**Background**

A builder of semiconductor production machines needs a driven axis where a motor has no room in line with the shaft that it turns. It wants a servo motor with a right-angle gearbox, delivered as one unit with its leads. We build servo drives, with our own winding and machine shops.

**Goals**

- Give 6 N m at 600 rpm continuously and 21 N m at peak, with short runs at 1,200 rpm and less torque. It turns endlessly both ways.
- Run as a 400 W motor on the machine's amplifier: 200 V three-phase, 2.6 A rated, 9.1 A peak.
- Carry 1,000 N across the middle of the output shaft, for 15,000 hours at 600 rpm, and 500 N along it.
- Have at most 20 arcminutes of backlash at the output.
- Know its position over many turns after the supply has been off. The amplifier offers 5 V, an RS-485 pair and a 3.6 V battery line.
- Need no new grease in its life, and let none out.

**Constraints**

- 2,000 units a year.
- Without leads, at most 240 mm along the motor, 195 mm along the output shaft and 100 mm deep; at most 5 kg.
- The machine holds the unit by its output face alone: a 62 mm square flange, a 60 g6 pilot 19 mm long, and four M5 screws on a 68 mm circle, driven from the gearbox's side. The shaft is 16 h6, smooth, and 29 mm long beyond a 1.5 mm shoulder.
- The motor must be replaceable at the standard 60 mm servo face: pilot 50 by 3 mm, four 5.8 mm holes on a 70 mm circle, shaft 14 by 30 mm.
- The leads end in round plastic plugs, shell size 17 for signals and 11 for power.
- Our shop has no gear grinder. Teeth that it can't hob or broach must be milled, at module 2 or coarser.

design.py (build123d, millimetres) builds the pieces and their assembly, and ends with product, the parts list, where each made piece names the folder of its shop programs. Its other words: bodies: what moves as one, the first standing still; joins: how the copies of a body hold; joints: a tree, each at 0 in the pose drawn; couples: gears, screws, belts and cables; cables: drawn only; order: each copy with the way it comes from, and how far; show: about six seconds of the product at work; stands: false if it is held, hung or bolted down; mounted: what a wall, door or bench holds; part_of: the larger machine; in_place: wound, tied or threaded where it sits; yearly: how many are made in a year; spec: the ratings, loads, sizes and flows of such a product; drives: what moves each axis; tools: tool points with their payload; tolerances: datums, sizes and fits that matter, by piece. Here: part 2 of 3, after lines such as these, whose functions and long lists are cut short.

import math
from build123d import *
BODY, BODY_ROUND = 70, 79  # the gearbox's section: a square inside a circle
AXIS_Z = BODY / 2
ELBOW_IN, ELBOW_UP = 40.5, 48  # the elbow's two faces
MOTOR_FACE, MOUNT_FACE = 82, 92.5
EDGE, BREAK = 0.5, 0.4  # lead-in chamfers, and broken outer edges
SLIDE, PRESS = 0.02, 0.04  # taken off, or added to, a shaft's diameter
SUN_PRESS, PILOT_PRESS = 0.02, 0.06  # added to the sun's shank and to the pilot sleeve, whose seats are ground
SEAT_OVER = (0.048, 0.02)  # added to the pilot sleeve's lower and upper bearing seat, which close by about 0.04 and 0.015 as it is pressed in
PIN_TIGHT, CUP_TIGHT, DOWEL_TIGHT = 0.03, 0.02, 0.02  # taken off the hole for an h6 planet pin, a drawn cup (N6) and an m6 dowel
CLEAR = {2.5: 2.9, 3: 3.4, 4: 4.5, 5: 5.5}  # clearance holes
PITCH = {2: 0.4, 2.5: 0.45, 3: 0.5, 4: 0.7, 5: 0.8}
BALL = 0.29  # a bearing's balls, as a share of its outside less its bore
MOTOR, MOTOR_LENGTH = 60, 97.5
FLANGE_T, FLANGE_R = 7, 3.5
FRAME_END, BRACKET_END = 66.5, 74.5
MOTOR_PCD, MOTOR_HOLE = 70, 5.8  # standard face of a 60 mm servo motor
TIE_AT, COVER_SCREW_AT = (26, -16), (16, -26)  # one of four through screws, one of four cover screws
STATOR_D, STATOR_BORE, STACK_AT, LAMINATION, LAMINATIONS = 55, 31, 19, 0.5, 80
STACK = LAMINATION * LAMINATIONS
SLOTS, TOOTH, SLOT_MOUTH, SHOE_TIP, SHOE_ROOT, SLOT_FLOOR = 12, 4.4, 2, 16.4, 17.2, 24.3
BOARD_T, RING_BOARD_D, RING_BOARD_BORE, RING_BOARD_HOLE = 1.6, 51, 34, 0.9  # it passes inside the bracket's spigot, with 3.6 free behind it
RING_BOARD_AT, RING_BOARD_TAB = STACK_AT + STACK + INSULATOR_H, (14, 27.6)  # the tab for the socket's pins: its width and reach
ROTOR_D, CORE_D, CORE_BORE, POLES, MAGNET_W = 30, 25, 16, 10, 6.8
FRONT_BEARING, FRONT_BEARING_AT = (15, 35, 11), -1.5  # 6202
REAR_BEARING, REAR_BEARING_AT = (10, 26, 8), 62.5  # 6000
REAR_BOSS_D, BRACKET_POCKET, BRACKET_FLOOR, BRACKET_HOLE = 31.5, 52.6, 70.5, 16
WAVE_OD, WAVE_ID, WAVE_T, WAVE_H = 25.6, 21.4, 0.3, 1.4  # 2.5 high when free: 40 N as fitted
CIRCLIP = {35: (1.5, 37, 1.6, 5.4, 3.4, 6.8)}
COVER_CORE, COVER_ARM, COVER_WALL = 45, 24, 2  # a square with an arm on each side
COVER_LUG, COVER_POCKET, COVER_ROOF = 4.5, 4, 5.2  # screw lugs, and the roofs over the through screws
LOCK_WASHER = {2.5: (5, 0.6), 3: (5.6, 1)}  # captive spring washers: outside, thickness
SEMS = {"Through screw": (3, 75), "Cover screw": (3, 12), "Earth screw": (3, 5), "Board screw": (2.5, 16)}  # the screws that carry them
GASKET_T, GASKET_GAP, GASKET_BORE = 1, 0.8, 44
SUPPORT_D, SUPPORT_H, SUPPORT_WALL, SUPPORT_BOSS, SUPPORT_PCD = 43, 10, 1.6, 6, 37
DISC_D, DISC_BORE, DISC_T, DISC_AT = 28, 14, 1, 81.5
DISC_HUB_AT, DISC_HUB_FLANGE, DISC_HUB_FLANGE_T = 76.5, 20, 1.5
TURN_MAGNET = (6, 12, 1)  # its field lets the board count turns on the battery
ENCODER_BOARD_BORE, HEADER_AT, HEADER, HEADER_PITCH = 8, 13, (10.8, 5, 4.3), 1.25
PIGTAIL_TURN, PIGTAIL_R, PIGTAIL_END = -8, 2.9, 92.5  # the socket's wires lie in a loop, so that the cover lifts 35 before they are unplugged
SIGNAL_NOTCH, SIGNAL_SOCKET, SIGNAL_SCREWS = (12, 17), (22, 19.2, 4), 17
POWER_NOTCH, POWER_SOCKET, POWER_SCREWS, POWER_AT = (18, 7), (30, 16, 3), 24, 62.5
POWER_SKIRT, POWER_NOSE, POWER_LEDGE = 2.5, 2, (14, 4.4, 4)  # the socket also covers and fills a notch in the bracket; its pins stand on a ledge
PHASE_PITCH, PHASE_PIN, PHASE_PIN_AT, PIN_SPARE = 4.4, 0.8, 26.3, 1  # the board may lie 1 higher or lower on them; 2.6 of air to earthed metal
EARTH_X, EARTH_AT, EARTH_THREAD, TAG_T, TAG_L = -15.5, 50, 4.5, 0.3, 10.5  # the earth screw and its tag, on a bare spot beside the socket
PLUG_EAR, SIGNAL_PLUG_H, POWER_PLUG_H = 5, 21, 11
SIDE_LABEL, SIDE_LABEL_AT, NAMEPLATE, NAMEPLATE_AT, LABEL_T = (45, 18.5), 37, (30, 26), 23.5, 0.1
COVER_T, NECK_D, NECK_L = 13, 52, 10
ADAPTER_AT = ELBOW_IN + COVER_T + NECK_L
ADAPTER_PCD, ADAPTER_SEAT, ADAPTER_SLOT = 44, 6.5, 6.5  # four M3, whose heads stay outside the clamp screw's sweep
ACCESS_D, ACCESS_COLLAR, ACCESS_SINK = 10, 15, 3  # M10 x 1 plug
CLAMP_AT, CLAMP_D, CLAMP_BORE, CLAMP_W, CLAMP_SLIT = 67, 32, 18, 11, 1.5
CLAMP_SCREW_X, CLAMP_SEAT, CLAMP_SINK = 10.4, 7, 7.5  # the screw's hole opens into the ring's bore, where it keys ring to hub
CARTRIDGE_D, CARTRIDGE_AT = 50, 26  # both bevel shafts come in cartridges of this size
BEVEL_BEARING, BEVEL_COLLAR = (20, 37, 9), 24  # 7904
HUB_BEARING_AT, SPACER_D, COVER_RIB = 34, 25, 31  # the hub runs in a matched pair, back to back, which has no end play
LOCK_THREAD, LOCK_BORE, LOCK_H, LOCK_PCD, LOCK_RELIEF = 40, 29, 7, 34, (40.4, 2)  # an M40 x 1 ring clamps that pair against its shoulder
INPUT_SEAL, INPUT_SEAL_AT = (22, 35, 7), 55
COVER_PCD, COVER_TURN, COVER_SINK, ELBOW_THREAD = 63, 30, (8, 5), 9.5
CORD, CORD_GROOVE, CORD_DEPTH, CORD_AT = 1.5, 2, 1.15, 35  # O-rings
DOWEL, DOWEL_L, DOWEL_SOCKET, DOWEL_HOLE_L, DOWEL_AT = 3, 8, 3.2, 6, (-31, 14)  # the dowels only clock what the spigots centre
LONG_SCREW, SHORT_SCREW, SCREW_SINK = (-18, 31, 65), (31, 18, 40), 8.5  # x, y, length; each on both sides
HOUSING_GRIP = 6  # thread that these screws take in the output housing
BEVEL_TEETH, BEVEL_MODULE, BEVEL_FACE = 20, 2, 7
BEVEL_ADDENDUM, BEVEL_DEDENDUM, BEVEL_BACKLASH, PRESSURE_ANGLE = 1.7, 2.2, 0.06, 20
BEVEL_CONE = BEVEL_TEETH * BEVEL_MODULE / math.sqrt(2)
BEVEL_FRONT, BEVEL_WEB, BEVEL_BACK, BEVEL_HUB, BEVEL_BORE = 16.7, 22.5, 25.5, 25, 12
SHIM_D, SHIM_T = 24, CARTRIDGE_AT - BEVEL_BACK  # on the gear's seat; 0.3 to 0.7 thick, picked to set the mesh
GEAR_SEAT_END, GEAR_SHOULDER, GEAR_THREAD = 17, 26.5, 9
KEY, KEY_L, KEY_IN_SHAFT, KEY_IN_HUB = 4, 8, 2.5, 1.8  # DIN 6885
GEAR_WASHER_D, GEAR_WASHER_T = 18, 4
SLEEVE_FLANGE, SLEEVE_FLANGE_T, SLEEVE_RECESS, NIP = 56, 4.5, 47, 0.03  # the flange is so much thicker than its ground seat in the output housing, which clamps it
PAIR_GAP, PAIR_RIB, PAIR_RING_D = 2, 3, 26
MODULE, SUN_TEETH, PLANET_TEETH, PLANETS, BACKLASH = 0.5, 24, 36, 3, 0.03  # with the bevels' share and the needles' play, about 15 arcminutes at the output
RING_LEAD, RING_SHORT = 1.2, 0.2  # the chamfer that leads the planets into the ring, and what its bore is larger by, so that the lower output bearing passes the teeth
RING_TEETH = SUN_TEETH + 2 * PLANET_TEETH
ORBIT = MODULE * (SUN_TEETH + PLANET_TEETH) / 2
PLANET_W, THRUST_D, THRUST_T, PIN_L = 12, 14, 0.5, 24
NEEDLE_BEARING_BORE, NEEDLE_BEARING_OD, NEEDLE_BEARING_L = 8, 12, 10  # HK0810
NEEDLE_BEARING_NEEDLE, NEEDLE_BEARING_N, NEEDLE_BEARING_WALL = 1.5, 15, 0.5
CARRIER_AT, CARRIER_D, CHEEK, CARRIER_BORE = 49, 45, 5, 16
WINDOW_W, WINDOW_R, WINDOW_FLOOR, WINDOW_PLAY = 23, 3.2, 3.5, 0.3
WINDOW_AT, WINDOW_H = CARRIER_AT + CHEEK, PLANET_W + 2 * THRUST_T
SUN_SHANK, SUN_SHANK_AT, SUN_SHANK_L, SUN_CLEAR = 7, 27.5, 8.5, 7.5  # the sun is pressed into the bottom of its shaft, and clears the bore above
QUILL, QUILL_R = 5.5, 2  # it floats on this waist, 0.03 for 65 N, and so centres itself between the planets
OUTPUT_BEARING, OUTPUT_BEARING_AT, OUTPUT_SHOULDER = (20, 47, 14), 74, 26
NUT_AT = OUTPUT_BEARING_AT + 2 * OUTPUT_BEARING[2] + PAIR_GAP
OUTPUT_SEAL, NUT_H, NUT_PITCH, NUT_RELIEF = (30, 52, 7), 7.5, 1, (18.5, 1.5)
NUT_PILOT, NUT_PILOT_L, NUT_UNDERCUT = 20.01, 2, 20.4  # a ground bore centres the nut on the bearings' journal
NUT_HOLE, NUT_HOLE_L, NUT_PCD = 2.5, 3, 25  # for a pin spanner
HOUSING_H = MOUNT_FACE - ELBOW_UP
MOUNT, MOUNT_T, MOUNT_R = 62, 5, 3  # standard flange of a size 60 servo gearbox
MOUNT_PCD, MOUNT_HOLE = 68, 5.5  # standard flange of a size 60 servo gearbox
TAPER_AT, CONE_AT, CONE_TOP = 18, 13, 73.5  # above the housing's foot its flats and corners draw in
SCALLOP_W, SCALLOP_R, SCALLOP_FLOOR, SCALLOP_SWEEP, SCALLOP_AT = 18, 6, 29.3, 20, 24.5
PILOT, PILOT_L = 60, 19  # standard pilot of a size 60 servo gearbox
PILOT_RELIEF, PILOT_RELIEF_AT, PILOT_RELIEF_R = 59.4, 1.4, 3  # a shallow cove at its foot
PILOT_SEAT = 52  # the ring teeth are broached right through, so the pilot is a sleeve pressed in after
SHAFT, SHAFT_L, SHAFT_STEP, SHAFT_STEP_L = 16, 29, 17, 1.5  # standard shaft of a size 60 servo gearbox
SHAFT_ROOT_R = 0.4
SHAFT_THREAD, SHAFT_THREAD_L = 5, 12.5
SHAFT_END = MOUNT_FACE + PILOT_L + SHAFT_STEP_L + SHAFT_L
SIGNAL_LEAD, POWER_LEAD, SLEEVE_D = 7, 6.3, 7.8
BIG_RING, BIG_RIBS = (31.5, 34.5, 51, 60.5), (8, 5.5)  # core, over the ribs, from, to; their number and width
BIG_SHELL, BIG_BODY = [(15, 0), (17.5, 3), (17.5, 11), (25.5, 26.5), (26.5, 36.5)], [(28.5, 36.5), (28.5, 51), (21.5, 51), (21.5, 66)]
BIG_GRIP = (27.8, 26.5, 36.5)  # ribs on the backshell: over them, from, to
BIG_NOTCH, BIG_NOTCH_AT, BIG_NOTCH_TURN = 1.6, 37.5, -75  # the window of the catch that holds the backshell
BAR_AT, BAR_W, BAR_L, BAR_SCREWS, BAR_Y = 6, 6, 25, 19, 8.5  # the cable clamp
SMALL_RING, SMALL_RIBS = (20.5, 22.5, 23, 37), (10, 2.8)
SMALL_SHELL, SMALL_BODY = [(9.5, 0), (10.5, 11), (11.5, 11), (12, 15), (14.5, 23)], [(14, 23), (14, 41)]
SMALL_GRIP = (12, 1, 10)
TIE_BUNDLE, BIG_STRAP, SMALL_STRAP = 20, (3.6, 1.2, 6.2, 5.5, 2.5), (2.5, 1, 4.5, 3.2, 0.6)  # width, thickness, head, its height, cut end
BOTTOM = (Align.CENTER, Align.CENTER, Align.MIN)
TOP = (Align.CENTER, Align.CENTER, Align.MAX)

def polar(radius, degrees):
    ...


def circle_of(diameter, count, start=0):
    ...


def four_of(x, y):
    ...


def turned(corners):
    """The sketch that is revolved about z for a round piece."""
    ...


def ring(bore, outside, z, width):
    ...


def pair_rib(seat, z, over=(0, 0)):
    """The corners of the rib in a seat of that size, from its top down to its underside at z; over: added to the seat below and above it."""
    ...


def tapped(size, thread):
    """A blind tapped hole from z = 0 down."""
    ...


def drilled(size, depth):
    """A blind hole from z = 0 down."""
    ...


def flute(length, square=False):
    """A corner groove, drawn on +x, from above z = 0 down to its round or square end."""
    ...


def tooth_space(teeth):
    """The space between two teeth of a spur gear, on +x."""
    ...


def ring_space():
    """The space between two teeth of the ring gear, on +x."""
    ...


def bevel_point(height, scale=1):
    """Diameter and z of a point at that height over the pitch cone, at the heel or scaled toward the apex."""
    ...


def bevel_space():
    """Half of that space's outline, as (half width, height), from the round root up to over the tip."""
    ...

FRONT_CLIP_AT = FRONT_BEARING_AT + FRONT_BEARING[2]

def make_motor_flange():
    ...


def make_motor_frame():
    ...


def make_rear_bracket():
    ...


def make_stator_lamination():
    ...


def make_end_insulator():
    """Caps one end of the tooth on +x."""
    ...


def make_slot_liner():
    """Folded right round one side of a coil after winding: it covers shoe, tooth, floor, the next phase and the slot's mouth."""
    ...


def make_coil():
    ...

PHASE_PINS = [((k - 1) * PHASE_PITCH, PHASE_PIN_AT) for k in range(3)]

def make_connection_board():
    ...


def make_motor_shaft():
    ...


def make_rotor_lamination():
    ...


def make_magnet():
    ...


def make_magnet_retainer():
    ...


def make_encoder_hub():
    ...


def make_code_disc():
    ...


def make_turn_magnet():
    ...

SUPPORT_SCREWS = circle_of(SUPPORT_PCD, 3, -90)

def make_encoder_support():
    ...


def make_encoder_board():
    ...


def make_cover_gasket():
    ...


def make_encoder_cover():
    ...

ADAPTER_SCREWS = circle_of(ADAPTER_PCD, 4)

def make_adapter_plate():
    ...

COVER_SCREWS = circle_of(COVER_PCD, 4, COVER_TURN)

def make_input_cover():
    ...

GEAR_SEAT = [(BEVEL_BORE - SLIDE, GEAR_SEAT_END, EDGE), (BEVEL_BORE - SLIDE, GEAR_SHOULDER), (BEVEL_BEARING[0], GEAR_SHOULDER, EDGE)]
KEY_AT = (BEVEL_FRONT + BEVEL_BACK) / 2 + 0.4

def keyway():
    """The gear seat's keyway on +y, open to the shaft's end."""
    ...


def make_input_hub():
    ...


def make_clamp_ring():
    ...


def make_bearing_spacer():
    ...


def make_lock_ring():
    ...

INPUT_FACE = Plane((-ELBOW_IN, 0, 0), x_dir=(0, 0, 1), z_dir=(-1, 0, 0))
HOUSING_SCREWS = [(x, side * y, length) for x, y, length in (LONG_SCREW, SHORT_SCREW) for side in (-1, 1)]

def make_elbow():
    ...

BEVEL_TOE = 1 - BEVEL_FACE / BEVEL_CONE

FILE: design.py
TOE_TIP, HEEL_TIP = bevel_point(BEVEL_ADDENDUM, BEVEL_TOE), bevel_point(BEVEL_ADDENDUM)
BEVEL_TURNED = [(BEVEL_BORE, BEVEL_FRONT, EDGE), (TOE_TIP[0] - 2 * (BEVEL_FRONT - TOE_TIP[1]), BEVEL_FRONT), TOE_TIP, HEEL_TIP,
                (HEEL_TIP[0] - 2 * (BEVEL_WEB - HEEL_TIP[1]), BEVEL_WEB), (BEVEL_HUB, BEVEL_WEB), (BEVEL_HUB, BEVEL_BACK, 0.3), (BEVEL_BORE, BEVEL_BACK, EDGE)]


def make_bevel_gear():
    """The origin is the apex of the cones; a tooth space lies on +x."""
    with BuildPart() as space:
        for scale in (BEVEL_TOE - 0.05, 1.05):
            across = Plane(Vector(1, 0, 1).normalized() * BEVEL_CONE * scale, x_dir=(0, -1, 0), z_dir=(1, 0, 1))
            side = [(scale * w, scale * h) for w, h in bevel_space()]
            with BuildSketch(across):
                with BuildLine():
                    flanks = Spline(*[(-w, h) for w, h in side[:0:-1]], *side)
                    Line(flanks @ 1, flanks @ 0)
                make_face()
        loft(ruled=True)
    with BuildPart() as gear:
        revolve(turned(BEVEL_TURNED), Axis.Z)
        with PolarLocations(0, BEVEL_TEETH):
            add(space.part, mode=Mode.SUBTRACT)
        Box(KEY, BEVEL_BORE / 2 + KEY_IN_HUB, 2 * BEVEL_BACK, align=(Align.CENTER, Align.MIN, Align.MIN), mode=Mode.SUBTRACT)
    return gear.part


GEAR_WASHER_TURNED = [(CLEAR[4], 0), (GEAR_WASHER_D, 0), (GEAR_WASHER_D, GEAR_WASHER_T, EDGE), (CLEAR[4], GEAR_WASHER_T, 0.3)]


def make_gear_washer():
    with BuildPart() as washer:
        revolve(turned(GEAR_WASHER_TURNED), Axis.Z)
    return washer.part


SUN_RIB_AT = CARTRIDGE_AT + BEVEL_BEARING[2]
PAIR_END = SUN_RIB_AT + PAIR_GAP + BEVEL_BEARING[2]
SUN_SHAFT_TURNED = [(4 - PITCH[4], GEAR_SEAT_END), *GEAR_SEAT, (BEVEL_BEARING[0], PAIR_END), (BEVEL_COLLAR, PAIR_END, 0.3), (BEVEL_COLLAR, ELBOW_UP, 0.3),
                    (SUN_CLEAR, ELBOW_UP, EDGE), (SUN_CLEAR, SUN_SHANK_AT + SUN_SHANK_L + 1), (SUN_SHANK, SUN_SHANK_AT + SUN_SHANK_L), (SUN_SHANK, SUN_SHANK_AT),
                    (4 - PITCH[4], SUN_SHANK_AT)]


def make_sun_shaft():
    with BuildPart() as shaft:
        revolve(turned(SUN_SHAFT_TURNED), Axis.Z)
        add(keyway(), mode=Mode.SUBTRACT)
        with Locations(Pos(0, 0, GEAR_SEAT_END) * Rot(180, 0, 0)):
            add(tapped(4, GEAR_THREAD), mode=Mode.SUBTRACT)
    return shaft.part


SLEEVE_TURNED = [(BEVEL_BEARING[1], CARTRIDGE_AT - ELBOW_UP, EDGE), (CARTRIDGE_D - SLIDE, CARTRIDGE_AT - ELBOW_UP, EDGE), (CARTRIDGE_D - SLIDE, 0),
                 (SLEEVE_FLANGE - SLIDE, 0), (SLEEVE_FLANGE - SLIDE, SLEEVE_FLANGE_T, EDGE), (SLEEVE_RECESS, SLEEVE_FLANGE_T), (SLEEVE_RECESS, -1),
                 (BEVEL_BEARING[1], -1, EDGE), *pair_rib(BEVEL_BEARING[1], SUN_RIB_AT - ELBOW_UP)]


def make_bearing_sleeve():
    with BuildPart() as sleeve:
        revolve(turned(SLEEVE_TURNED), Axis.Z)
    return sleeve.part


PRELOAD_TURNED = [(BEVEL_BEARING[0] + 0.1, 0, 0.3), (PAIR_RING_D, 0, 0.3), (PAIR_RING_D, PAIR_GAP), (BEVEL_BEARING[0] + 0.1, PAIR_GAP)]


def make_preload_ring():
    with BuildPart() as preload:
        revolve(turned(PRELOAD_TURNED), Axis.Z)
    return preload.part


# ---------------------------------------------------------------- planetary stage and output
SUN_TIP, PLANET_TIP = MODULE * (SUN_TEETH + 2), MODULE * (PLANET_TEETH + 2)
SUN_FROM = WINDOW_AT - SUN_SHANK_AT
SUN_TO = SUN_FROM + WINDOW_H - THRUST_T
SUN_TURNED = [(0, 0), (SUN_SHANK + SUN_PRESS, 0, EDGE), (SUN_SHANK + SUN_PRESS, SUN_FROM), (SUN_TIP, SUN_FROM, 0.3), (SUN_TIP, SUN_TO, EDGE), (0, SUN_TO)]


def make_sun_gear():
    with BuildPart() as sun:
        revolve(turned(SUN_TURNED), Axis.Z)
        with Locations((0, 0, SUN_FROM - QUILL_R)):  # the blend under the teeth
            Cylinder(QUILL / 2 + QUILL_R, QUILL_R, align=BOTTOM)
        with BuildSketch(Plane.XZ):
            with Locations((QUILL / 2, SUN_SHANK_L)):
                RectangleRounded(SUN_TIP, SUN_FROM - SUN_SHANK_L, QUILL_R, align=(Align.MIN, Align.MIN))
        revolve(axis=Axis.Z, mode=Mode.SUBTRACT)
        with BuildSketch(Plane.XY.offset(SUN_FROM)):
            with PolarLocations(0, SUN_TEETH, 180 / SUN_TEETH):
                add(tooth_space(SUN_TEETH))
        extrude(amount=WINDOW_H, mode=Mode.SUBTRACT)
    return sun.part


PLANET_BORE, PIN_HOLE = NEEDLE_BEARING_OD - CUP_TIGHT, NEEDLE_BEARING_BORE - PIN_TIGHT
PLANET_TURNED = [(PLANET_BORE, 0, 0.3), (PLANET_TIP, 0, 0.3), (PLANET_TIP, PLANET_W, 0.3), (PLANET_BORE, PLANET_W, 0.3)]


def make_planet_gear():
    with BuildPart() as planet:
        revolve(turned(PLANET_TURNED), Axis.Z)
        with BuildSketch():
            with PolarLocations(0, PLANET_TEETH, 180 / PLANET_TEETH):
                add(tooth_space(PLANET_TEETH))
        extrude(amount=PLANET_W, mode=Mode.SUBTRACT)
    return planet.part


THREAD_END = NUT_AT + NUT_H - CARRIER_AT
CARRIER_L = SHAFT_END - CARRIER_AT
CARRIER_TURNED = [(CARRIER_BORE, 0, EDGE), (CARRIER_D, 0, EDGE), (CARRIER_D, PIN_L, EDGE), (OUTPUT_SHOULDER, PIN_L), (OUTPUT_SHOULDER, OUTPUT_BEARING_AT - CARRIER_AT),
                  (OUTPUT_BEARING[0], OUTPUT_BEARING_AT - CARRIER_AT), (OUTPUT_BEARING[0], THREAD_END, 0.8), (SHAFT_STEP, THREAD_END),
                  (SHAFT_STEP, CARRIER_L - SHAFT_L), (SHAFT, CARRIER_L - SHAFT_L), (SHAFT, CARRIER_L, EDGE), (0, CARRIER_L),
                  (0, CHEEK + WINDOW_H + 1), (CARRIER_BORE, CHEEK + WINDOW_H + 1)]
RELIEF_FROM = NUT_AT + NUT_PILOT_L - CARRIER_AT
PINS = circle_of(2 * ORBIT, PLANETS)


def make_carrier_shaft():
    with BuildPart() as carrier:
        revolve(turned(CARRIER_TURNED), Axis.Z)
        fillet(carrier.edges().filter_by(GeomType.CIRCLE).filter_by(lambda e: abs(e.radius - SHAFT / 2) < 0.01).sort_by(Axis.Z)[1], SHAFT_ROOT_R)
        revolve(ring(NUT_RELIEF[0], OUTPUT_SHOULDER, RELIEF_FROM, NUT_RELIEF[1]), Axis.Z, mode=Mode.SUBTRACT)
        for k in range(PLANETS):
            out = polar(1, 360 * k / PLANETS)
            with BuildSketch(Plane((0, 0, CHEEK + (WINDOW_H + WINDOW_PLAY) / 2), x_dir=(0, 0, 1), z_dir=out).offset(WINDOW_FLOOR)):
                RectangleRounded(WINDOW_H + WINDOW_PLAY, WINDOW_W, WINDOW_R)
            extrude(amount=CARRIER_D, mode=Mode.SUBTRACT)
        with Locations(*PINS):
            Cylinder(PIN_HOLE / 2, OUTPUT_BEARING_AT - CARRIER_AT, align=BOTTOM, mode=Mode.SUBTRACT)
        with Locations((0, 0, CARRIER_L)):
            add(tapped(SHAFT_THREAD, SHAFT_THREAD_L), mode=Mode.SUBTRACT)
    return carrier.part


NUT_THREAD_AT = NUT_PILOT_L + NUT_RELIEF[1]
NUT_TURNED = [(NUT_PILOT, 0, 0.3), (OUTPUT_SHOULDER, 0), (OUTPUT_SHOULDER + 1, EDGE), (OUTPUT_SEAL[0], EDGE), (OUTPUT_SEAL[0], NUT_H, 0.8), (OUTPUT_BEARING[0], NUT_H, 0.2),
              (OUTPUT_BEARING[0], NUT_THREAD_AT), (NUT_PILOT, NUT_THREAD_AT)]


def make_ring_nut():
    with BuildPart() as nut:  # M20 x 1; the output seal runs on its hardened rim
        revolve(turned(NUT_TURNED), Axis.Z)
        revolve(ring(NUT_RELIEF[0], NUT_UNDERCUT, NUT_PILOT_L, NUT_RELIEF[1]), Axis.Z, mode=Mode.SUBTRACT)
        with Locations(*[(x, y, NUT_H) for x, y in circle_of(NUT_PCD, 4)]):
            add(drilled(NUT_HOLE, NUT_HOLE_L), mode=Mode.SUBTRACT)
    return nut.part


RING_FROM, RING_TO, RING_TIP = WINDOW_AT + THRUST_T - RING_LEAD - ELBOW_UP, WINDOW_AT + WINDOW_H - ELBOW_UP, MODULE * (RING_TEETH - 2) + RING_SHORT
FLANGE_SEAT = SLEEVE_FLANGE_T - NIP
HOUSING_BORE = [(0, 0), (SLEEVE_FLANGE + 2 * CORD_GROOVE, 0), (SLEEVE_FLANGE + 2 * CORD_GROOVE, CORD_DEPTH), (SLEEVE_FLANGE, CORD_DEPTH, 0.3),
                (SLEEVE_FLANGE, FLANGE_SEAT), (PILOT_SEAT, FLANGE_SEAT), (PILOT_SEAT, RING_FROM), (RING_TIP, RING_FROM, RING_LEAD),
                (RING_TIP, RING_TO), (PILOT_SEAT, RING_TO), (PILOT_SEAT, HOUSING_H - EDGE), (PILOT_SEAT + 2 * EDGE, HOUSING_H), (0, HOUSING_H)]
HOUSING_THREAD = HOUSING_GRIP + 1.2


def housing_outside(stock=0):
    under = HOUSING_H - MOUNT_T
    with BuildPart() as scallop:
        with BuildSketch(Plane.XZ):
            with Locations((SCALLOP_FLOOR + SCALLOP_SWEEP, SCALLOP_AT)):
                Circle(SCALLOP_SWEEP)
                Rectangle(2 * SCALLOP_SWEEP, 2 * SCALLOP_SWEEP, align=(Align.CENTER, Align.MIN))
        extrude(amount=SCALLOP_W / 2, both=True)
        fillet([e for e in scallop.edges() if e.center().Z < SCALLOP_AT + 1.5 * SCALLOP_SWEEP and abs(e.center().Y) > 1], SCALLOP_R)
    with BuildPart() as flats:
        for z, side in ((-stock, BODY), (TAPER_AT, BODY), (under, MOUNT)):
            with BuildSketch(Plane.XY.offset(z)):
                Rectangle(side, side)
        loft(ruled=True)
    with BuildPart() as housing:
        revolve(turned([(0, -stock), (BODY_ROUND, -stock, EDGE), (BODY_ROUND, CONE_AT), (CONE_TOP, under), (0, under)]), Axis.Z)
        add(flats.part, mode=Mode.INTERSECT)
        with PolarLocations(0, 4, 45):
            add(scallop.part, mode=Mode.SUBTRACT)
            with Locations((0, 0, TAPER_AT)):
                add(flute(HOUSING_H), mode=Mode.SUBTRACT)
        with BuildSketch(Plane.XY.offset(under)):
            RectangleRounded(MOUNT, MOUNT, MOUNT_R)
        extrude(amount=MOUNT_T + stock)
    return housing.part


def make_output_housing():
    with BuildPart() as housing:
        add(housing_outside())
        revolve(turned(HOUSING_BORE), Axis.Z, mode=Mode.SUBTRACT)
        with BuildSketch(Plane.XY.offset(RING_FROM)):
            with PolarLocations(0, RING_TEETH, 180 / RING_TEETH):
                add(ring_space())
        extrude(amount=RING_TO - RING_FROM, mode=Mode.SUBTRACT)
        with Locations(*[(x, y, HOUSING_H) for x, y in circle_of(MOUNT_PCD, 4, 45)]):
            Hole(MOUNT_HOLE / 2, MOUNT_T + 1)
        with Locations(*[Pos(x, y) * Rot(180, 0, 0) for x, y, _ in HOUSING_SCREWS]):
            add(tapped(4, HOUSING_THREAD), mode=Mode.SUBTRACT)
        with Locations(Location(DOWEL_AT) * Rot(180, 0, 0)):
            add(drilled(DOWEL_SOCKET, DOWEL_HOLE_L), mode=Mode.SUBTRACT)
    return housing.part


PILOT_FOOT, OUTPUT_RIB_AT = OUTPUT_BEARING_AT - MOUNT_FACE, OUTPUT_BEARING_AT + OUTPUT_BEARING[2]
PILOT_TURNED = [(OUTPUT_BEARING[1] + SEAT_OVER[0], PILOT_FOOT, EDGE), (PILOT_SEAT + PILOT_PRESS, PILOT_FOOT, EDGE), (PILOT_SEAT + PILOT_PRESS, 0), (PILOT - SLIDE, 0),
                (PILOT - SLIDE, PILOT_L, EDGE), (OUTPUT_SEAL[1], PILOT_L, EDGE), (OUTPUT_SEAL[1], PILOT_L - OUTPUT_SEAL[2]),
                (OUTPUT_BEARING[1] + SEAT_OVER[1], PILOT_L - OUTPUT_SEAL[2], EDGE), *pair_rib(OUTPUT_BEARING[1], OUTPUT_RIB_AT - MOUNT_FACE, SEAT_OVER)]


def make_pilot_sleeve():
    with BuildPart() as pilot:
        revolve(turned(PILOT_TURNED), Axis.Z)
        with Locations((0, 0, PILOT_RELIEF_AT)):
            Torus(PILOT_RELIEF / 2 + PILOT_RELIEF_R, PILOT_RELIEF_R, mode=Mode.SUBTRACT)
    return pilot.part


def make_label(size):
    with BuildPart() as label:
        with BuildSketch():
            RectangleRounded(*size, 0.8)
        extrude(amount=LABEL_T)
    return label.part


def make_side_label():
    return make_label(SIDE_LABEL)


def make_nameplate():
    return make_label(NAMEPLATE)


# ---------------------------------------------------------------- bought parts
def make_inner_ring(bore, outside, width):
    land = bore + 0.32 * (outside - bore)
    with BuildPart() as inner:
        revolve(turned([(bore, 0, 0.3), (land, 0), (land, width), (bore, width, 0.3)]), Axis.Z)
        with Locations((0, 0, width / 2)):
            Torus((bore + outside) / 4, BALL * (outside - bore) / 2 + 0.02, mode=Mode.SUBTRACT)
    return inner.part


def make_outer_ring(bore, outside, width):
    lip, rim, ball = bore + 0.32 * (outside - bore) + 0.2, outside - 0.3 * (outside - bore), BALL * (outside - bore)
    with BuildPart() as outer:
        revolve(turned([(rim, 0), (outside, 0, 0.3), (outside, width, 0.3), (rim, width)]), Axis.Z)
        for z in (0.3, width - 0.7):
            revolve(ring(lip, rim + 0.2, z, 0.4), Axis.Z)
        with Locations((0, 0, width / 2)):
            Torus((bore + outside) / 4, ball / 2)
    return outer.part


def make_needle_bearing_cup():
    with BuildPart() as cup:
        Cylinder(NEEDLE_BEARING_OD / 2, NEEDLE_BEARING_L)
        fillet(cup.edges().filter_by(GeomType.CIRCLE), 0.8 * NEEDLE_BEARING_WALL)  # drawn and rolled over
        Cylinder(NEEDLE_BEARING_OD / 2 - NEEDLE_BEARING_WALL, NEEDLE_BEARING_L - 2 * NEEDLE_BEARING_WALL, mode=Mode.SUBTRACT)
        Cylinder(NEEDLE_BEARING_BORE / 2 + 0.2 * NEEDLE_BEARING_NEEDLE, NEEDLE_BEARING_L, mode=Mode.SUBTRACT)  # the lips keep the cage in
    return Pos(0, 0, NEEDLE_BEARING_L / 2) * cup.part


def make_needle_bearing_needles():
    middle, room = (NEEDLE_BEARING_BORE + NEEDLE_BEARING_NEEDLE) / 2, NEEDLE_BEARING_L - 2 * NEEDLE_BEARING_WALL
    with BuildPart() as needles:
        Cylinder(middle + 0.25 * NEEDLE_BEARING_NEEDLE, room - 0.2)  # the cage
        Cylinder(middle - 0.2 * NEEDLE_BEARING_NEEDLE, room, mode=Mode.SUBTRACT)
        with PolarLocations(middle, NEEDLE_BEARING_N):
            Cylinder(NEEDLE_BEARING_NEEDLE / 2 - 0.01, room - 0.4 * NEEDLE_BEARING_NEEDLE - 0.6)
    return Pos(0, 0, NEEDLE_BEARING_L / 2) * needles.part


def make_shaft_seal(shaft, outside, width):
    """The air side lies on z = 0."""
    r, room = shaft / 2, (outside - shaft) / 2
    case = [(0.93, 0), (1, 0.1), (1, 0.9), (0.93, 1), (0.76, 1), (0.72, 0.95), (0.72, 0.28)]
    lip = [(0.3, 0.28), (0.25, 0.42), (0.3, 0.56), (0.3, 0.76), (0.36, 0.8), (0.36, 0.88), (0.3, 0.95), (0.23, 0.95), (0, 0.72), (0.205, 0.28), (0.22, 0)]
    with BuildPart() as seal:
        with BuildSketch(Plane.XZ):
            with BuildLine():
                Polyline(*[(r + a * room, b * width) for a, b in case], *[(r + a * width, b * width) for a, b in lip], close=True)
            make_face()
            with Locations((r + 0.34 * width, 0.66 * width)):
                Circle(0.07 * width)  # the garter spring
        revolve(axis=Axis.Z)
    return seal.part


def make_circlip(bore):
    thick, groove, _, lug, wide, gap = CIRCLIP[bore]
    outer, eye = groove / 2, 2.5
    reach, across = outer - lug + eye, gap / 2 + eye
    turn = math.asin(across / reach)
    with BuildPart() as clip:
        with BuildSketch():
            Circle(outer + wide)
            with Locations((0, -0.2 * wide)):
                Circle(outer - 0.8 * wide, mode=Mode.SUBTRACT)
            with Locations(Rot(0, 0, math.degrees(turn))), Locations((-gap / 4, -outer)):
                Rectangle(2 * eye + gap / 2, 2 * lug)
            mirror(about=Plane.YZ)
            Circle(outer, mode=Mode.INTERSECT)
            Rectangle(gap, 2 * outer, align=(Align.CENTER, Align.MAX), mode=Mode.SUBTRACT)
            with Locations(*[(side * across, -reach * math.cos(turn)) for side in (-1, 1)]):
                Circle(eye / 2, mode=Mode.SUBTRACT)
        extrude(amount=thick)
    return clip.part


def make_wave_washer():
    wave = (WAVE_H - WAVE_T) / 2
    edge = lambda d: Edge.make_spline([(*polar(d / 2, a), wave + wave * math.cos(math.radians(3 * a))) for a in range(0, 360, 10)], periodic=True)
    with BuildPart() as washer:
        extrude(Face.make_surface_from_curves(edge(WAVE_ID), edge(WAVE_OD)), amount=WAVE_T, dir=(0, 0, 1))
    return washer.part


def make_shim(bore, outside, thick):
    with BuildPart() as shim:
        revolve(ring(bore + 0.06, outside, 0, thick), Axis.Z)
    return shim.part


def make_o_ring(bore):
    with BuildPart() as cord:
        Torus((bore + CORD) / 2, CORD / 2)
    return cord.part


def make_dowel(d, length):
    with BuildPart() as pin:
        revolve(turned([(0, 0), (0.9 * d, 0), (d, 0.2 * d), (d, length, 0.05 * d), (0, length)]), Axis.Z)
    return pin.part


def make_key():
    with BuildPart() as key:
        with BuildSketch():
            SlotOverall(KEY_L, KEY)
        extrude(amount=KEY)
        chamfer(key.faces().filter_by(Axis.Z).edges(), 0.2)
    return key.part


def make_cap_screw(d, length, low=False):
    head, high, key = ({3: (5.5, 2, 2)} if low else {3: (5.5, 3, 2.5), 4: (7, 4, 3), 5: (8.5, 5, 4)})[d]
    with BuildPart() as screw:
        revolve(turned([(0, -length), (d, -length, 0.12 * d), (d, 0), (head, 0), (head, high, 0.1 * d), (0, high)]), Axis.Z)
        with BuildSketch(Plane.XY.offset(high)):
            RegularPolygon(key / 2, 6, major_radius=False)
        extrude(amount=-0.55 * high, mode=Mode.SUBTRACT)
    return screw.part


def make_pan_screw(d, length):
    head, high = {2: (4, 1.6), 2.5: (5, 2.1), 3: (5.6, 2.4)}[d]
    with BuildPart() as screw:
        revolve(turned([(0, -length), (d, -length, 0.12 * d), (d, 0), (head, 0), (head, high), (0, high)]), Axis.Z)
        fillet(screw.edges().filter_by(GeomType.CIRCLE).sort_by(Axis.Z)[-1], 0.55 * high)
        with BuildSketch(Plane.XY.offset(high)):
            with PolarLocations(0, 2, angular_range=180):
                Rectangle(0.5 * head, 0.12 * head)
        extrude(amount=-0.55 * high, mode=Mode.SUBTRACT)
    return screw.part


def make_sems_screw(d, length):
    """A pan head screw on its captive spring washer, whose underside lies on z = 0."""
    outside, thick = LOCK_WASHER[d]
    with BuildPart() as screw:
        revolve(turned([(0, 0), (outside, 0), (outside, thick, 0.2), (0, thick)]), Axis.Z)
        with Locations((0, 0, thick)):
            add(make_pan_screw(d, length))
    return screw.part


def make_access_plug():
    with BuildPart() as plug:
        revolve(turned([(0, -8), (ACCESS_D, -8, 0.7), (ACCESS_D, -1.5), (ACCESS_D - 1.6, -1.5), (ACCESS_D - 1.6, 0), (14, 0), (14, ACCESS_SINK, EDGE), (0, ACCESS_SINK)]), Axis.Z)
        with BuildSketch(Plane.XY.offset(ACCESS_SINK)):
            RegularPolygon(2.5, 6, major_radius=False)
        extrude(amount=-5, mode=Mode.SUBTRACT)
    return plug.part


def make_earth_tag():
    with BuildPart() as tag:
        with BuildSketch():
            Circle(2.75)
            SlotCenterPoint((TAG_L / 2, 0), (TAG_L, 0), 3)
            Circle(1.6, mode=Mode.SUBTRACT)
            with Locations((TAG_L, 0)):
                Circle(0.7, mode=Mode.SUBTRACT)
        extrude(amount=TAG_T)
    return tag.part


def make_board_header():
    """A keyed six-way header with its plug, mouth toward -y."""
    with BuildPart() as header:
        Box(*HEADER, align=BOTTOM)
        with Locations((0, -HEADER[1] / 2, HEADER[2] / 2)):
            Box(HEADER[0] - 2, 4, HEADER[2] - 1)
    return header.part

# The motor's sockets and plugs lie on its +y side; their origin is on that side's face.
def make_power_socket():
    wide, long, high = POWER_SOCKET
    nose_from, nose_to = FRAME_END - POWER_NOTCH[1] - POWER_AT, BRACKET_FLOOR - POWER_AT
    ledge_top = RING_BOARD_AT - PIN_SPARE - POWER_AT
    with BuildPart() as socket:
        with BuildSketch(Plane.XZ):
            with Locations((0, POWER_SKIRT / 2)):
                RectangleRounded(wide, long + POWER_SKIRT, 3)
            with GridLocations(POWER_SCREWS, 0, 2, 1):
                Circle(CLEAR[2.5] / 2, mode=Mode.SUBTRACT)
        extrude(amount=-high)
        with BuildSketch(Plane.XZ):
            with Locations((0, (nose_from + nose_to) / 2)):
                RectangleRounded(POWER_NOTCH[0] - 0.4, nose_to - nose_from - 0.4, 2.5)
        extrude(amount=POWER_NOSE)
        with Locations((0, 0, ledge_top)):
            Box(*POWER_LEDGE, align=(Align.CENTER, Align.MAX, Align.MAX))
        with Locations(*[(x, y - MOTOR / 2, ledge_top) for x, y in PHASE_PINS]):
            Cylinder(PHASE_PIN / 2, BOARD_T + 2 * PIN_SPARE, align=BOTTOM)
    return socket.part


def make_encoder_socket():
    wide, long, high = SIGNAL_SOCKET
    with BuildPart() as socket:
        with BuildSketch(Plane.XZ):
            RectangleRounded(wide, long, 1.5)
        extrude(amount=-high)
        with Locations((0, 0, -long / 2)):
            Box(SIGNAL_NOTCH[0], COVER_WALL + 0.5, SIGNAL_NOTCH[1] - GASKET_GAP, align=(Align.CENTER, Align.MAX, Align.MIN))
            with Locations((0, -COVER_WALL - 0.4, 0)):
                Box(SIGNAL_NOTCH[0] + 4, 1.5, long - 1, align=(Align.CENTER, Align.MAX, Align.MIN))
        with BuildSketch(Plane.XZ):
            with GridLocations(SIGNAL_SCREWS, 0, 2, 1):
                Circle(2 / 2)
        extrude(amount=-high, mode=Mode.SUBTRACT)
    return socket.part


def angled_plug(socket, screws, hole, high, lead):
    wide, long, _ = socket
    with BuildPart() as plug:
        with BuildSketch(Plane.XZ):
            RectangleRounded(screws - hole - 2.5, long, 1.5)
        extrude(amount=-high)
        fillet(plug.faces().sort_by(Axis.Y)[-1].edges(), 1)
        with BuildSketch(Plane.XZ):
            RectangleRounded(wide, long, 3)
            with GridLocations(screws, 0, 2, 1):
                Circle(hole / 2, mode=Mode.SUBTRACT)
        extrude(amount=-PLUG_EAR)
        with Locations((0, high - 5.5, 0)):  # the boot that grips the lead
            Cone(lead / 2 + 1, lead / 2 + 1.8, long, align=TOP)
    return plug.part


def make_motor_power_plug():
    return angled_plug(POWER_SOCKET, POWER_SCREWS, CLEAR[2.5], POWER_PLUG_H, POWER_LEAD)


def make_motor_encoder_plug():
    return angled_plug(SIGNAL_SOCKET, SIGNAL_SCREWS, 2.4, SIGNAL_PLUG_H, SIGNAL_LEAD)


def backshell(outline, grip, ribs, lead):
    """The hollow, ribbed rear of a round plug, along z from its cable end."""
    with BuildPart() as shell:
        revolve(turned([(0, 0), *outline, (0, outline[-1][1])]), Axis.Z)
        with BuildSketch(Plane.XY.offset(grip[1])):
            with PolarLocations(grip[0] / 2 - 1.5, ribs):
                RectangleRounded(3, grip[0] / 7, 0.5)
        extrude(amount=grip[2] - grip[1])
        revolve(turned([(0, 0), (lead, 0), (lead, outline[-3][1]), *[(d - 4, z) for d, z in outline[-2:]], (0, outline[-1][1])]), Axis.Z, mode=Mode.SUBTRACT)
    return shell.part


def plug_body(outline, contacts):
    """The front of a round plug: a keyed nose with its contact cavities."""
    nose, length = outline[-1]
    with BuildPart() as plug:
        revolve(turned([(0, outline[0][1]), *outline[:-1], (nose, length, EDGE), (0, length)]), Axis.Z)
        with BuildSketch(Plane.XY.offset(length)):
            with Locations(*contacts):
                Circle(1.3)
            with Locations((0, nose / 2)):
                Rectangle(2, 2)
        extrude(amount=-4, mode=Mode.SUBTRACT)
    return plug.part


def coupling_ring(sizes, ribs, bore):
    core, over, start, end = sizes
    with BuildPart() as nut:
        revolve(turned([(bore, start), (core, start, EDGE), (core, end, EDGE), (core - 4, end), (core - 4, start + 2), (bore, start + 2)]), Axis.Z)
        with BuildSketch(Plane.XY.offset(start + EDGE)):
            with PolarLocations((core + over) / 4 - 0.5, ribs[0]):
                RectangleRounded((over - core) / 2 + 1, ribs[1], 0.7)
        extrude(amount=end - start - 2 * EDGE)
    return nut.part


def make_signal_plug():
    with BuildPart() as plug:
        add(plug_body(BIG_BODY, circle_of(14, 10) + circle_of(6, 4)))
        with Locations((0, 0, BIG_NOTCH_AT)), PolarLocations(BIG_BODY[0][0] / 2, 2, BIG_NOTCH_TURN):
            Box(2 * BIG_NOTCH, BIG_NOTCH, BIG_NOTCH, mode=Mode.SUBTRACT)
    return plug.part


def make_signal_plug_shell():
    with BuildPart() as shell:
        add(backshell(BIG_SHELL, BIG_GRIP, 8, SIGNAL_LEAD))
        with Locations((0, -BAR_Y + 3, BAR_AT)):  # the clamp's saddle
            Box(BAR_L, BAR_Y, 2 * BAR_AT, align=(Align.CENTER, Align.MAX, Align.CENTER), mode=Mode.SUBTRACT)
        with BuildSketch(Plane.XZ.offset(BAR_Y - 3)):
            with Locations((0, BAR_AT)):
                SlotOverall(BAR_L, BAR_W + 1)
        extrude(amount=-BAR_Y - 2)
        with Locations(Plane((0, 0, BAR_AT), x_dir=(1, 0, 0), z_dir=(0, -1, 0))), GridLocations(BAR_SCREWS, 0, 2, 1):
            Hole(3 / 2, BAR_Y)
        Cylinder(SIGNAL_LEAD / 2, 2 * BAR_AT, align=BOTTOM, mode=Mode.SUBTRACT)
    return shell.part


def make_signal_plug_ring():
    return coupling_ring(BIG_RING, BIG_RIBS, BIG_BODY[-1][0])


def make_signal_plug_clamp():
    with BuildPart() as bar:
        with BuildSketch():
            SlotOverall(BAR_L, BAR_W)
            with GridLocations(BAR_SCREWS, 0, 2, 1):
                Circle(CLEAR[3] / 2, mode=Mode.SUBTRACT)
        extrude(amount=3)
    return bar.part


def make_power_plug():
    return plug_body(SMALL_BODY, circle_of(7, 4, 45))


def make_power_plug_shell():
    return backshell(SMALL_SHELL, SMALL_GRIP, 6, POWER_LEAD)


def make_power_plug_ring():
    return coupling_ring(SMALL_RING, SMALL_RIBS, SMALL_BODY[-1][0])


def make_tie(bundle, wide, thick, head, high, end):
    """Closed round a bundle along z, its head on +x."""
    with BuildPart() as tie:
        revolve(ring(bundle, bundle + 2 * thick, -wide / 2, wide), Axis.Z)
        with BuildSketch(Plane.YZ.offset(bundle / 2)):
            RectangleRounded(head, head, 1)
        extrude(amount=high)
        with Locations((bundle / 2 + high, 0, 0)):
            Box(2 * end, thick, wide)
    return tie.part


def make_marker_sleeve():
    """It follows the signal lead, in the product's frame."""
    with BuildPart() as sleeve:
        with BuildLine():
            path = ThreePointArc(*SLEEVE_WAY[:3])
        with BuildSketch(Plane(path @ 0, z_dir=path % 0)):
            Circle(SLEEVE_D / 2)
            Circle(SIGNAL_LEAD / 2, mode=Mode.SUBTRACT)
        sweep()
    return sleeve.part


# ---------------------------------------------------------------- places
OVER = Rot(180, 0, 0)
SIDEWAYS = Rot(-90, 0, 0)  # z toward +y


def on_input(station, x=0, y=0):
    """On the input axis: z toward the motor's rear, x up, y away from the labelled side."""
    return Pos(0, 0, AXIS_Z) * INPUT_FACE.location * Pos(x, y, station - ELBOW_IN)


def on_motor(station, x=0, y=0):
    return on_input(MOTOR_FACE + station, x, y)


def on_output(station, x=0, y=0):
    return Pos(x, y, AXIS_Z + station)


def heading(at, rise, swing=0, roll=0):
    """A place at a lead's end whose z rises from -x by one angle and swings toward -y by another."""
    return Pos(at) * Rot(0, 0, swing) * Rot(0, rise - 90, 0) * Rot(0, 0, roll)


def on_side(station, y=0, x=0):
    """On the motor's connector side."""
    return on_motor(station, x, MOTOR / 2 + y)


def spot(place, *at):
    return [round(v, 2) for v in (place * Pos(*at)).position]


def way(place, *along):
    return [round(v, 3) for v in (place * Pos(*along)).position - place.position]


SUN_TURN = Rot(0, 0, 180 / BEVEL_TEETH)  # puts a tooth of the driven bevel into a space of the driving one
BEVEL_SHAFTS = [on_input(0), on_output(0) * SUN_TURN]
KEY_PLACE = Plane((0, BEVEL_BORE / 2 - KEY_IN_SHAFT, KEY_AT), x_dir=(0, 0, 1), z_dir=(0, 1, 0)).location
PLANET_AT = WINDOW_AT + THRUST_T
SOCKET_AT = BRACKET_END + GASKET_GAP + SIGNAL_SOCKET[1] / 2
ENCODER_BOARD_AT = BRACKET_END + SUPPORT_H
EARTH_TAG = on_side(EARTH_AT, 0, EARTH_X) * SIDEWAYS
SIGNAL_END = heading((-108.4, 20, 133.6), 61, roll=20)
POWER_END = heading((-143, 42, 136.5), 10, 18)
CLAMP_BAR = SIGNAL_END * Pos(0, 3 - BAR_Y, BAR_AT) * Rot(90, 0, 0)
BIG_TIE = Plane((-104, 31, 115.5), x_dir=(1, 0, 1), z_dir=(-1, 0, 1)).location
SMALL_TIE_AT = (-130, 36, 119)
SMALL_TIE = Plane(SMALL_TIE_AT, x_dir=(-0.1, 0.7, -1), z_dir=(-1, 0.15, 0.23)).location
SIGNAL_WAY = [(-128, 50, 40), (-108, 46, 61), (-102, 36, 83), (-102, 27, 102), (-108, 26, 114), (-124, 29, 125), (-147, 29, 131), (-171, 28, 125), (-190, 33, 109),
              (-193, 39, 84), (-178, 47, 65), (-150, 59, 46), (-115, 60, 35), (-87, 53, 41), (-77, 44, 61)]
SLEEVE_WAY = [(-78, 36, 79), (-83, 33, 92), (-89, 33, 103), (-100, 28, 118)]  # the marker sleeve covers the first three
POWER_WAY = [(-108, 39, 43), (-91, 42, 60), (-86, 41, 76), (-94, 38, 95), (-108, 32, 111), SMALL_TIE_AT, (-162, 40, 123), (-187, 43, 114), (-199, 47, 96),
             (-195, 54, 73), (-181, 61, 56), (-152, 68, 40), (-120, 68, 33), (-95, 63, 41), (-86, 56, 60), (-87, 51, 78), (-95, 43, 100), (-104, 37, 116), (-123, 41, 130)]

if __name__ == "__main__":
    stator_sheet, rotor_sheet, coil, liner, magnet = make_stator_lamination(), make_rotor_lamination(), make_coil(), make_slot_liner(), make_magnet()
    insulator, retainer, bevel, planet, gear_washer = make_end_insulator(), make_magnet_retainer(), make_bevel_gear(), make_planet_gear(), make_gear_washer()
    bevel_inner, bevel_outer = make_inner_ring(*BEVEL_BEARING), make_outer_ring(*BEVEL_BEARING)
    hub_bearings = [on_input(HUB_BEARING_AT + BEVEL_BEARING[2]), on_input(HUB_BEARING_AT)]
    teeth = [Rot(0, 0, 360 * k / SLOTS) for k in range(SLOTS)]
    sun_bearings = [on_output(PAIR_END - BEVEL_BEARING[2]), on_output(CARTRIDGE_AT)]
    output_bearings = [on_output(OUTPUT_BEARING_AT), on_output(NUT_AT - OUTPUT_BEARING[2])]
    needles_at = PLANET_AT + (PLANET_W - NEEDLE_BEARING_L) / 2
    assembly = Compound(children=[
        Pos(0, 0, AXIS_Z) * make_elbow(),  # Elbow-1
        on_output(ELBOW_UP) * make_output_housing(),  # Output housing-1
        on_output(MOUNT_FACE) * make_pilot_sleeve(),  # Pilot sleeve-1
        on_output(CARRIER_AT) * make_carrier_shaft(),  # Carrier shaft-1
        on_output(NUT_AT) * make_ring_nut(),  # Ring nut-1
        *[place * make_inner_ring(*OUTPUT_BEARING) for place in output_bearings],  # Output bearing inner ring
        *[place * make_outer_ring(*OUTPUT_BEARING) for place in output_bearings],  # Output bearing outer ring
        *[place * make_preload_ring() for place in (on_output(OUTPUT_RIB_AT), on_output(SUN_RIB_AT + PAIR_GAP) * OVER)],  # Preload ring
        on_output(MOUNT_FACE + PILOT_L) * OVER * make_shaft_seal(*OUTPUT_SEAL),  # Output seal-1
        *[on_output(PLANET_AT, *p) * Rot(0, 0, 180 / PLANET_TEETH) * planet for p in PINS],  # Planet gear
        *[on_output(needles_at, *p) * make_needle_bearing_cup() for p in PINS],  # Needle bearing cup
        *[on_output(needles_at, *p) * make_needle_bearing_needles() for p in PINS],  # Needle bearing needles
        *[on_output(z, *p) * make_shim(NEEDLE_BEARING_BORE, THRUST_D, THRUST_T) for p in PINS for z in (WINDOW_AT, PLANET_AT + PLANET_W + WINDOW_PLAY)],  # Thrust washer
        *[on_output(CARRIER_AT + PIN_L, *p) * OVER * make_dowel(NEEDLE_BEARING_BORE, PIN_L) for p in PINS],  # Planet pin
        on_output(SUN_SHANK_AT) * make_sun_gear(),  # Sun gear-1
        BEVEL_SHAFTS[1] * make_sun_shaft(),  # Sun shaft-1
        on_output(ELBOW_UP) * make_bearing_sleeve(),  # Bearing sleeve-1
        *[place * bevel_inner for place in sun_bearings],  # Sun bearing inner ring
        *[place * bevel_outer for place in sun_bearings],  # Sun bearing outer ring
        *[place * bevel for place in BEVEL_SHAFTS],  # Bevel gear
        *[place * Pos(0, 0, BEVEL_BACK) * make_shim(BEVEL_BORE, SHIM_D, SHIM_T) for place in BEVEL_SHAFTS],  # Mesh shim
        *[place * KEY_PLACE * make_key() for place in BEVEL_SHAFTS],  # Gear key
        *[place * Pos(0, 0, BEVEL_FRONT) * OVER * gear_washer for place in BEVEL_SHAFTS],  # Gear washer
        *[place * Pos(0, 0, BEVEL_FRONT - GEAR_WASHER_T) * OVER * make_cap_screw(4, 12) for place in BEVEL_SHAFTS],  # Gear screw
        on_output(ELBOW_UP + CORD_DEPTH / 2) * make_o_ring(SLEEVE_FLANGE),  # Housing O-ring-1
        *[on_output(ELBOW_UP + HOUSING_GRIP - LONG_SCREW[2], x, y) * OVER * make_cap_screw(4, n) for x, y, n in HOUSING_SCREWS[:2]],  # Long housing screw
        *[on_output(ELBOW_UP + HOUSING_GRIP - SHORT_SCREW[2], x, y) * OVER * make_cap_screw(4, n) for x, y, n in HOUSING_SCREWS[2:]],  # Short housing screw
        *[place * make_dowel(DOWEL, DOWEL_L) for place in (on_input(ELBOW_IN - DOWEL_L / 2, *DOWEL_AT), on_output(ELBOW_UP - DOWEL_L / 2, *DOWEL_AT))],  # Dowel
        on_input(ELBOW_IN) * make_input_cover(),  # Input cover-1
        on_input(CORD_AT) * make_o_ring(47),  # Cover O-ring-1
        *[on_input(ELBOW_IN + COVER_T - COVER_SINK[1], *p) * make_cap_screw(4, 16) for p in COVER_SCREWS],  # Input cover screw
        BEVEL_SHAFTS[0] * make_input_hub(),  # Input hub-1
        *[place * bevel_inner for place in hub_bearings],  # Hub bearing inner ring
        *[place * bevel_outer for place in hub_bearings],  # Hub bearing outer ring
        on_input(HUB_BEARING_AT - LOCK_H) * make_lock_ring(),  # Lock ring-1
        on_input(CARTRIDGE_AT) * make_bearing_spacer(),  # Bearing spacer-1
        on_input(INPUT_SEAL_AT + INPUT_SEAL[2]) * OVER * make_shaft_seal(*INPUT_SEAL),  # Input seal-1
        on_input(CLAMP_AT) * make_clamp_ring(),  # Clamp ring-1
        on_input(CLAMP_AT + CLAMP_W / 2, CLAMP_SCREW_X, CLAMP_SEAT) * SIDEWAYS * make_cap_screw(4, 16),  # Clamp screw-1
        on_input(ADAPTER_AT) * make_adapter_plate(),  # Adapter plate-1
        *[on_input(ADAPTER_AT + ADAPTER_SEAT, *p) * make_cap_screw(3, 10) for p in ADAPTER_SCREWS],  # Adapter screw
        on_input(CLAMP_AT + CLAMP_W / 2, CLAMP_SCREW_X, MOTOR / 2 - ACCESS_SINK) * SIDEWAYS * make_access_plug(),  # Access plug-1
        *[on_motor(FLANGE_T, *p) * make_cap_screw(5, 16) for p in circle_of(MOTOR_PCD, 4, 45)],  # Motor screw
        on_motor(0) * make_motor_flange(),  # Motor flange-1
        on_motor(FLANGE_T) * make_motor_frame(),  # Motor frame-1
        on_motor(FRAME_END) * make_rear_bracket(),  # Rear bracket-1
        *[on_motor(BRACKET_END, *p) * make_sems_screw(*SEMS["Through screw"]) for p in four_of(*TIE_AT)],  # Through screw
        *[on_motor(STACK_AT + k * LAMINATION) * stator_sheet for k in range(LAMINATIONS)],  # Stator lamination
        *[on_motor(station) * tooth * side * insulator for station, side in ((STACK_AT, OVER), (STACK_AT + STACK, Rot())) for tooth in teeth],  # End insulator
        *[on_motor(STACK_AT + STACK / 2) * tooth * side * liner for side in (OVER, Rot()) for tooth in teeth],  # Slot liner
        *[on_motor(STACK_AT + STACK / 2) * tooth * coil for tooth in teeth],  # Stator coil
        on_motor(RING_BOARD_AT) * make_connection_board(),  # Connection board-1
        on_motor(0) * make_motor_shaft(),  # Motor shaft-1
        *[on_motor(STACK_AT + k * LAMINATION) * rotor_sheet for k in range(LAMINATIONS)],  # Rotor lamination
        *[on_motor(STACK_AT) * Rot(0, 0, 360 * k / POLES) * magnet for k in range(POLES)],  # Rotor magnet
        *[place * retainer for place in (on_motor(STACK_AT), on_motor(STACK_AT + STACK) * OVER)],  # Magnet retainer
        on_motor(FRONT_BEARING_AT) * make_inner_ring(*FRONT_BEARING),  # Front bearing inner ring-1
        on_motor(FRONT_BEARING_AT) * make_outer_ring(*FRONT_BEARING),  # Front bearing outer ring-1
        on_motor(FRONT_CLIP_AT) * make_circlip(35),  # Front circlip-1
        on_motor(REAR_BEARING_AT) * make_inner_ring(*REAR_BEARING),  # Rear bearing inner ring-1
        on_motor(REAR_BEARING_AT) * make_outer_ring(*REAR_BEARING),  # Rear bearing outer ring-1
        on_motor(REAR_BEARING_AT + REAR_BEARING[2]) * make_wave_washer(),  # Wave washer-1
        EARTH_TAG * make_earth_tag(),  # Earth tag-1
        EARTH_TAG * Pos(0, 0, TAG_T) * make_sems_screw(*SEMS["Earth screw"]),  # Earth screw-1
        on_motor(DISC_HUB_AT) * make_encoder_hub(),  # Encoder hub-1
        on_motor(DISC_AT) * make_code_disc(),  # Code disc-1
        on_motor(DISC_AT + DISC_T) * make_turn_magnet(),  # Turn magnet-1
        on_motor(DISC_AT + DISC_T + TURN_MAGNET[2]) * make_cap_screw(3, 8, low=True),  # Encoder hub screw-1
        on_motor(BRACKET_END) * make_encoder_support(),  # Encoder support-1
        on_motor(ENCODER_BOARD_AT) * make_encoder_board(),  # Encoder board-1
        on_motor(ENCODER_BOARD_AT + BOARD_T, 0, HEADER_AT) * make_board_header(),  # Board header-1
        *[on_motor(ENCODER_BOARD_AT + BOARD_T, *p) * make_sems_screw(*SEMS["Board screw"]) for p in SUPPORT_SCREWS],  # Board screw
        on_motor(BRACKET_END) * make_cover_gasket(),  # Cover gasket-1
        on_motor(BRACKET_END) * make_encoder_cover(),  # Encoder cover-1
        *[on_motor(BRACKET_END + COVER_LUG, *p) * make_sems_screw(*SEMS["Cover screw"]) for p in four_of(*COVER_SCREW_AT)],  # Cover screw
        on_side(SOCKET_AT) * make_encoder_socket(),  # Encoder socket-1
        on_side(SOCKET_AT, SIGNAL_SOCKET[2]) * make_motor_encoder_plug(),  # Motor encoder plug-1
        *[on_side(SOCKET_AT, SIGNAL_SOCKET[2] + PLUG_EAR, side * SIGNAL_SCREWS / 2) * SIDEWAYS * make_pan_screw(2, 8) for side in (-1, 1)],  # Encoder plug screw
        on_side(POWER_AT) * make_power_socket(),  # Power socket-1
        on_side(POWER_AT, POWER_SOCKET[2]) * make_motor_power_plug(),  # Motor power plug-1
        *[on_side(POWER_AT, POWER_SOCKET[2] + PLUG_EAR, side * POWER_SCREWS / 2) * SIDEWAYS * make_pan_screw(2.5, 12) for side in (-1, 1)],  # Power plug screw
        on_motor(SIDE_LABEL_AT, -1.5, -MOTOR / 2) * Rot(90, 0, 90) * make_side_label(),  # Side label-1
        on_motor(NAMEPLATE_AT, MOTOR / 2) * Rot(0, 90, 0) * make_nameplate(),  # Nameplate-1
        SIGNAL_END * make_signal_plug(),  # Signal plug-1
        SIGNAL_END * make_signal_plug_shell(),  # Signal plug shell-1
        SIGNAL_END * make_signal_plug_ring(),  # Signal plug ring-1
        CLAMP_BAR * make_signal_plug_clamp(),  # Signal plug clamp-1
        *[CLAMP_BAR * Pos(side * BAR_SCREWS / 2, 0, 3) * make_pan_screw(3, 10) for side in (-1, 1)],  # Signal plug screw
        POWER_END * make_power_plug(),  # Power plug-1
        POWER_END * make_power_plug_shell(),  # Power plug shell-1
        POWER_END * make_power_plug_ring(),  # Power plug ring-1
        BIG_TIE * make_tie(TIE_BUNDLE, *BIG_STRAP),  # Bundle tie-1
        SMALL_TIE * make_tie(POWER_LEAD, *SMALL_STRAP),  # Lead tie-1
        make_marker_sleeve(),  # Marker sleeve-1
    ])


# ---------------------------------------------------------------- the product
UP, DOWN, REAR, FRONT, FAR, NEAR = [0, 0, 1], [0, 0, -1], [-1, 0, 0], [1, 0, 0], [0, 1, 0], [0, -1, 0]


def copies(name, count):
    return [f"{name}-{k + 1}" for k in range(count)]


def rings(name, k=1):
    return [f"{name} inner ring-{k}", f"{name} outer ring-{k}"]


def put(what, side=None, travel=40):
    return {"put": [what] if isinstance(what, str) else what, **({"from": side, "travel": travel} if side else {})}


def group(name, *steps):
    return {"group": name, "steps": list(steps)}


def made(name, material, finish, **more):
    return {name: {"folder": name.lower().replace(" ", "_"), "material": material, "finish": finish, **more}}


def bought(name, what, material, finish, grams, **more):
    return {name: {"bought": what, "material": material, "finish": finish, "grams": grams, **more}}


def bearing(name, what, grams):
    return {**bought(f"{name} inner ring", what, "bearing steel 100Cr6", "ground steel", round(0.3 * grams, 1)),
            **bought(f"{name} outer ring", what, "bearing steel 100Cr6", "ground steel", round(0.7 * grams, 1))}


def thread(male, d, pitch, start, end):
    return {"male": male, "d": d, "pitch": pitch, "from": list(start), "to": list(end)}


def bands(*rounds):
    """rounds: (diameter as drawn, z, its band)."""
    return {"features": [{"at": [round(d / 2, 3), 0, z], "size": size} for d, z, size in rounds]}


def lead(d, points, first, last, finish="#1b1b1d rubber"):
    """A cable on the frame that runs smoothly through its points."""
    points = [Vector(*p) for p in points]
    ways = [first] + [list(((b - p).normalized() + (p - a).normalized()).normalized()) for a, p, b in zip(points, points[1:], points[2:])] + [last]
    return {"d": d, "finish": finish, "through": [["frame", list(p), w] for p, w in zip(points, ways)]}


def pigtail(k, colour):
    """One wire from the board's plug, over the board and back to the encoder socket."""
    x, low = HEADER_PITCH * (k - 2.5), ENCODER_BOARD_AT + BOARD_T + HEADER[2] / 2
    points = [(HEADER_AT - HEADER[1] / 2 - 2, low, NEAR), (PIGTAIL_TURN, low, NEAR), (PIGTAIL_TURN - PIGTAIL_R, low + PIGTAIL_R, REAR),
              (PIGTAIL_TURN, low + 2 * PIGTAIL_R, FAR), (HEADER_AT, low + 2 * PIGTAIL_R, FAR), (MOTOR / 2 - COVER_WALL - 1.9, PIGTAIL_END, FAR)]
    return {"d": 0.9, "finish": f"{colour} plastic", "through": [["frame", spot(on_motor(station), x, y, 0), along] for y, station, along in points]}


def bevel_kit(k):
    return [f"{name}-{k}" for name in ("Mesh shim", "Gear key", "Bevel gear", "Gear washer", "Gear screw")]


STATOR_SHEETS, ROTOR_SHEETS = copies("Stator lamination", LAMINATIONS), copies("Rotor lamination", LAMINATIONS)
COILS, LINERS, INSULATORS, MAGNETS = copies("Stator coil", SLOTS), copies("Slot liner", 2 * SLOTS), copies("End insulator", 2 * SLOTS), copies("Rotor magnet", POLES)
PLANET_NUMBERS = range(1, PLANETS + 1)
OUT_OF = {k: [*polar(1, 360 * (k - 1) / PLANETS), 0] for k in PLANET_NUMBERS}
BLACK, BRIGHT = "#17171a plastic", "bright steel"
SIGNAL_UNIT, POWER_UNIT = "round plastic plug, shell 17, 14 ways, with cable clamp", "round plastic plug, shell 11, 4 ways, 600 V 13 A"
MOTOR_TORQUE, MOTOR_PEAK, MOTOR_RPM, EFFICIENCY = 1.3, 4.5, 3000, 0.93

product = {
    "name": "400 W AC servo motor with 5:1 right-angle planetary gearbox",
    "yearly": 2000,
    "part_of": "semiconductor production machine",
    "stands": False,
    "mounted": ["Output housing-1"],
    "pieces": {
        **made("Elbow", "aluminium A356", "#131316 paint"),
        **made("Output housing", "alloy steel 42CrMo4", "#b3a089 nickel"),
        **made("Pilot sleeve", "stainless steel 420", "stainless steel"),
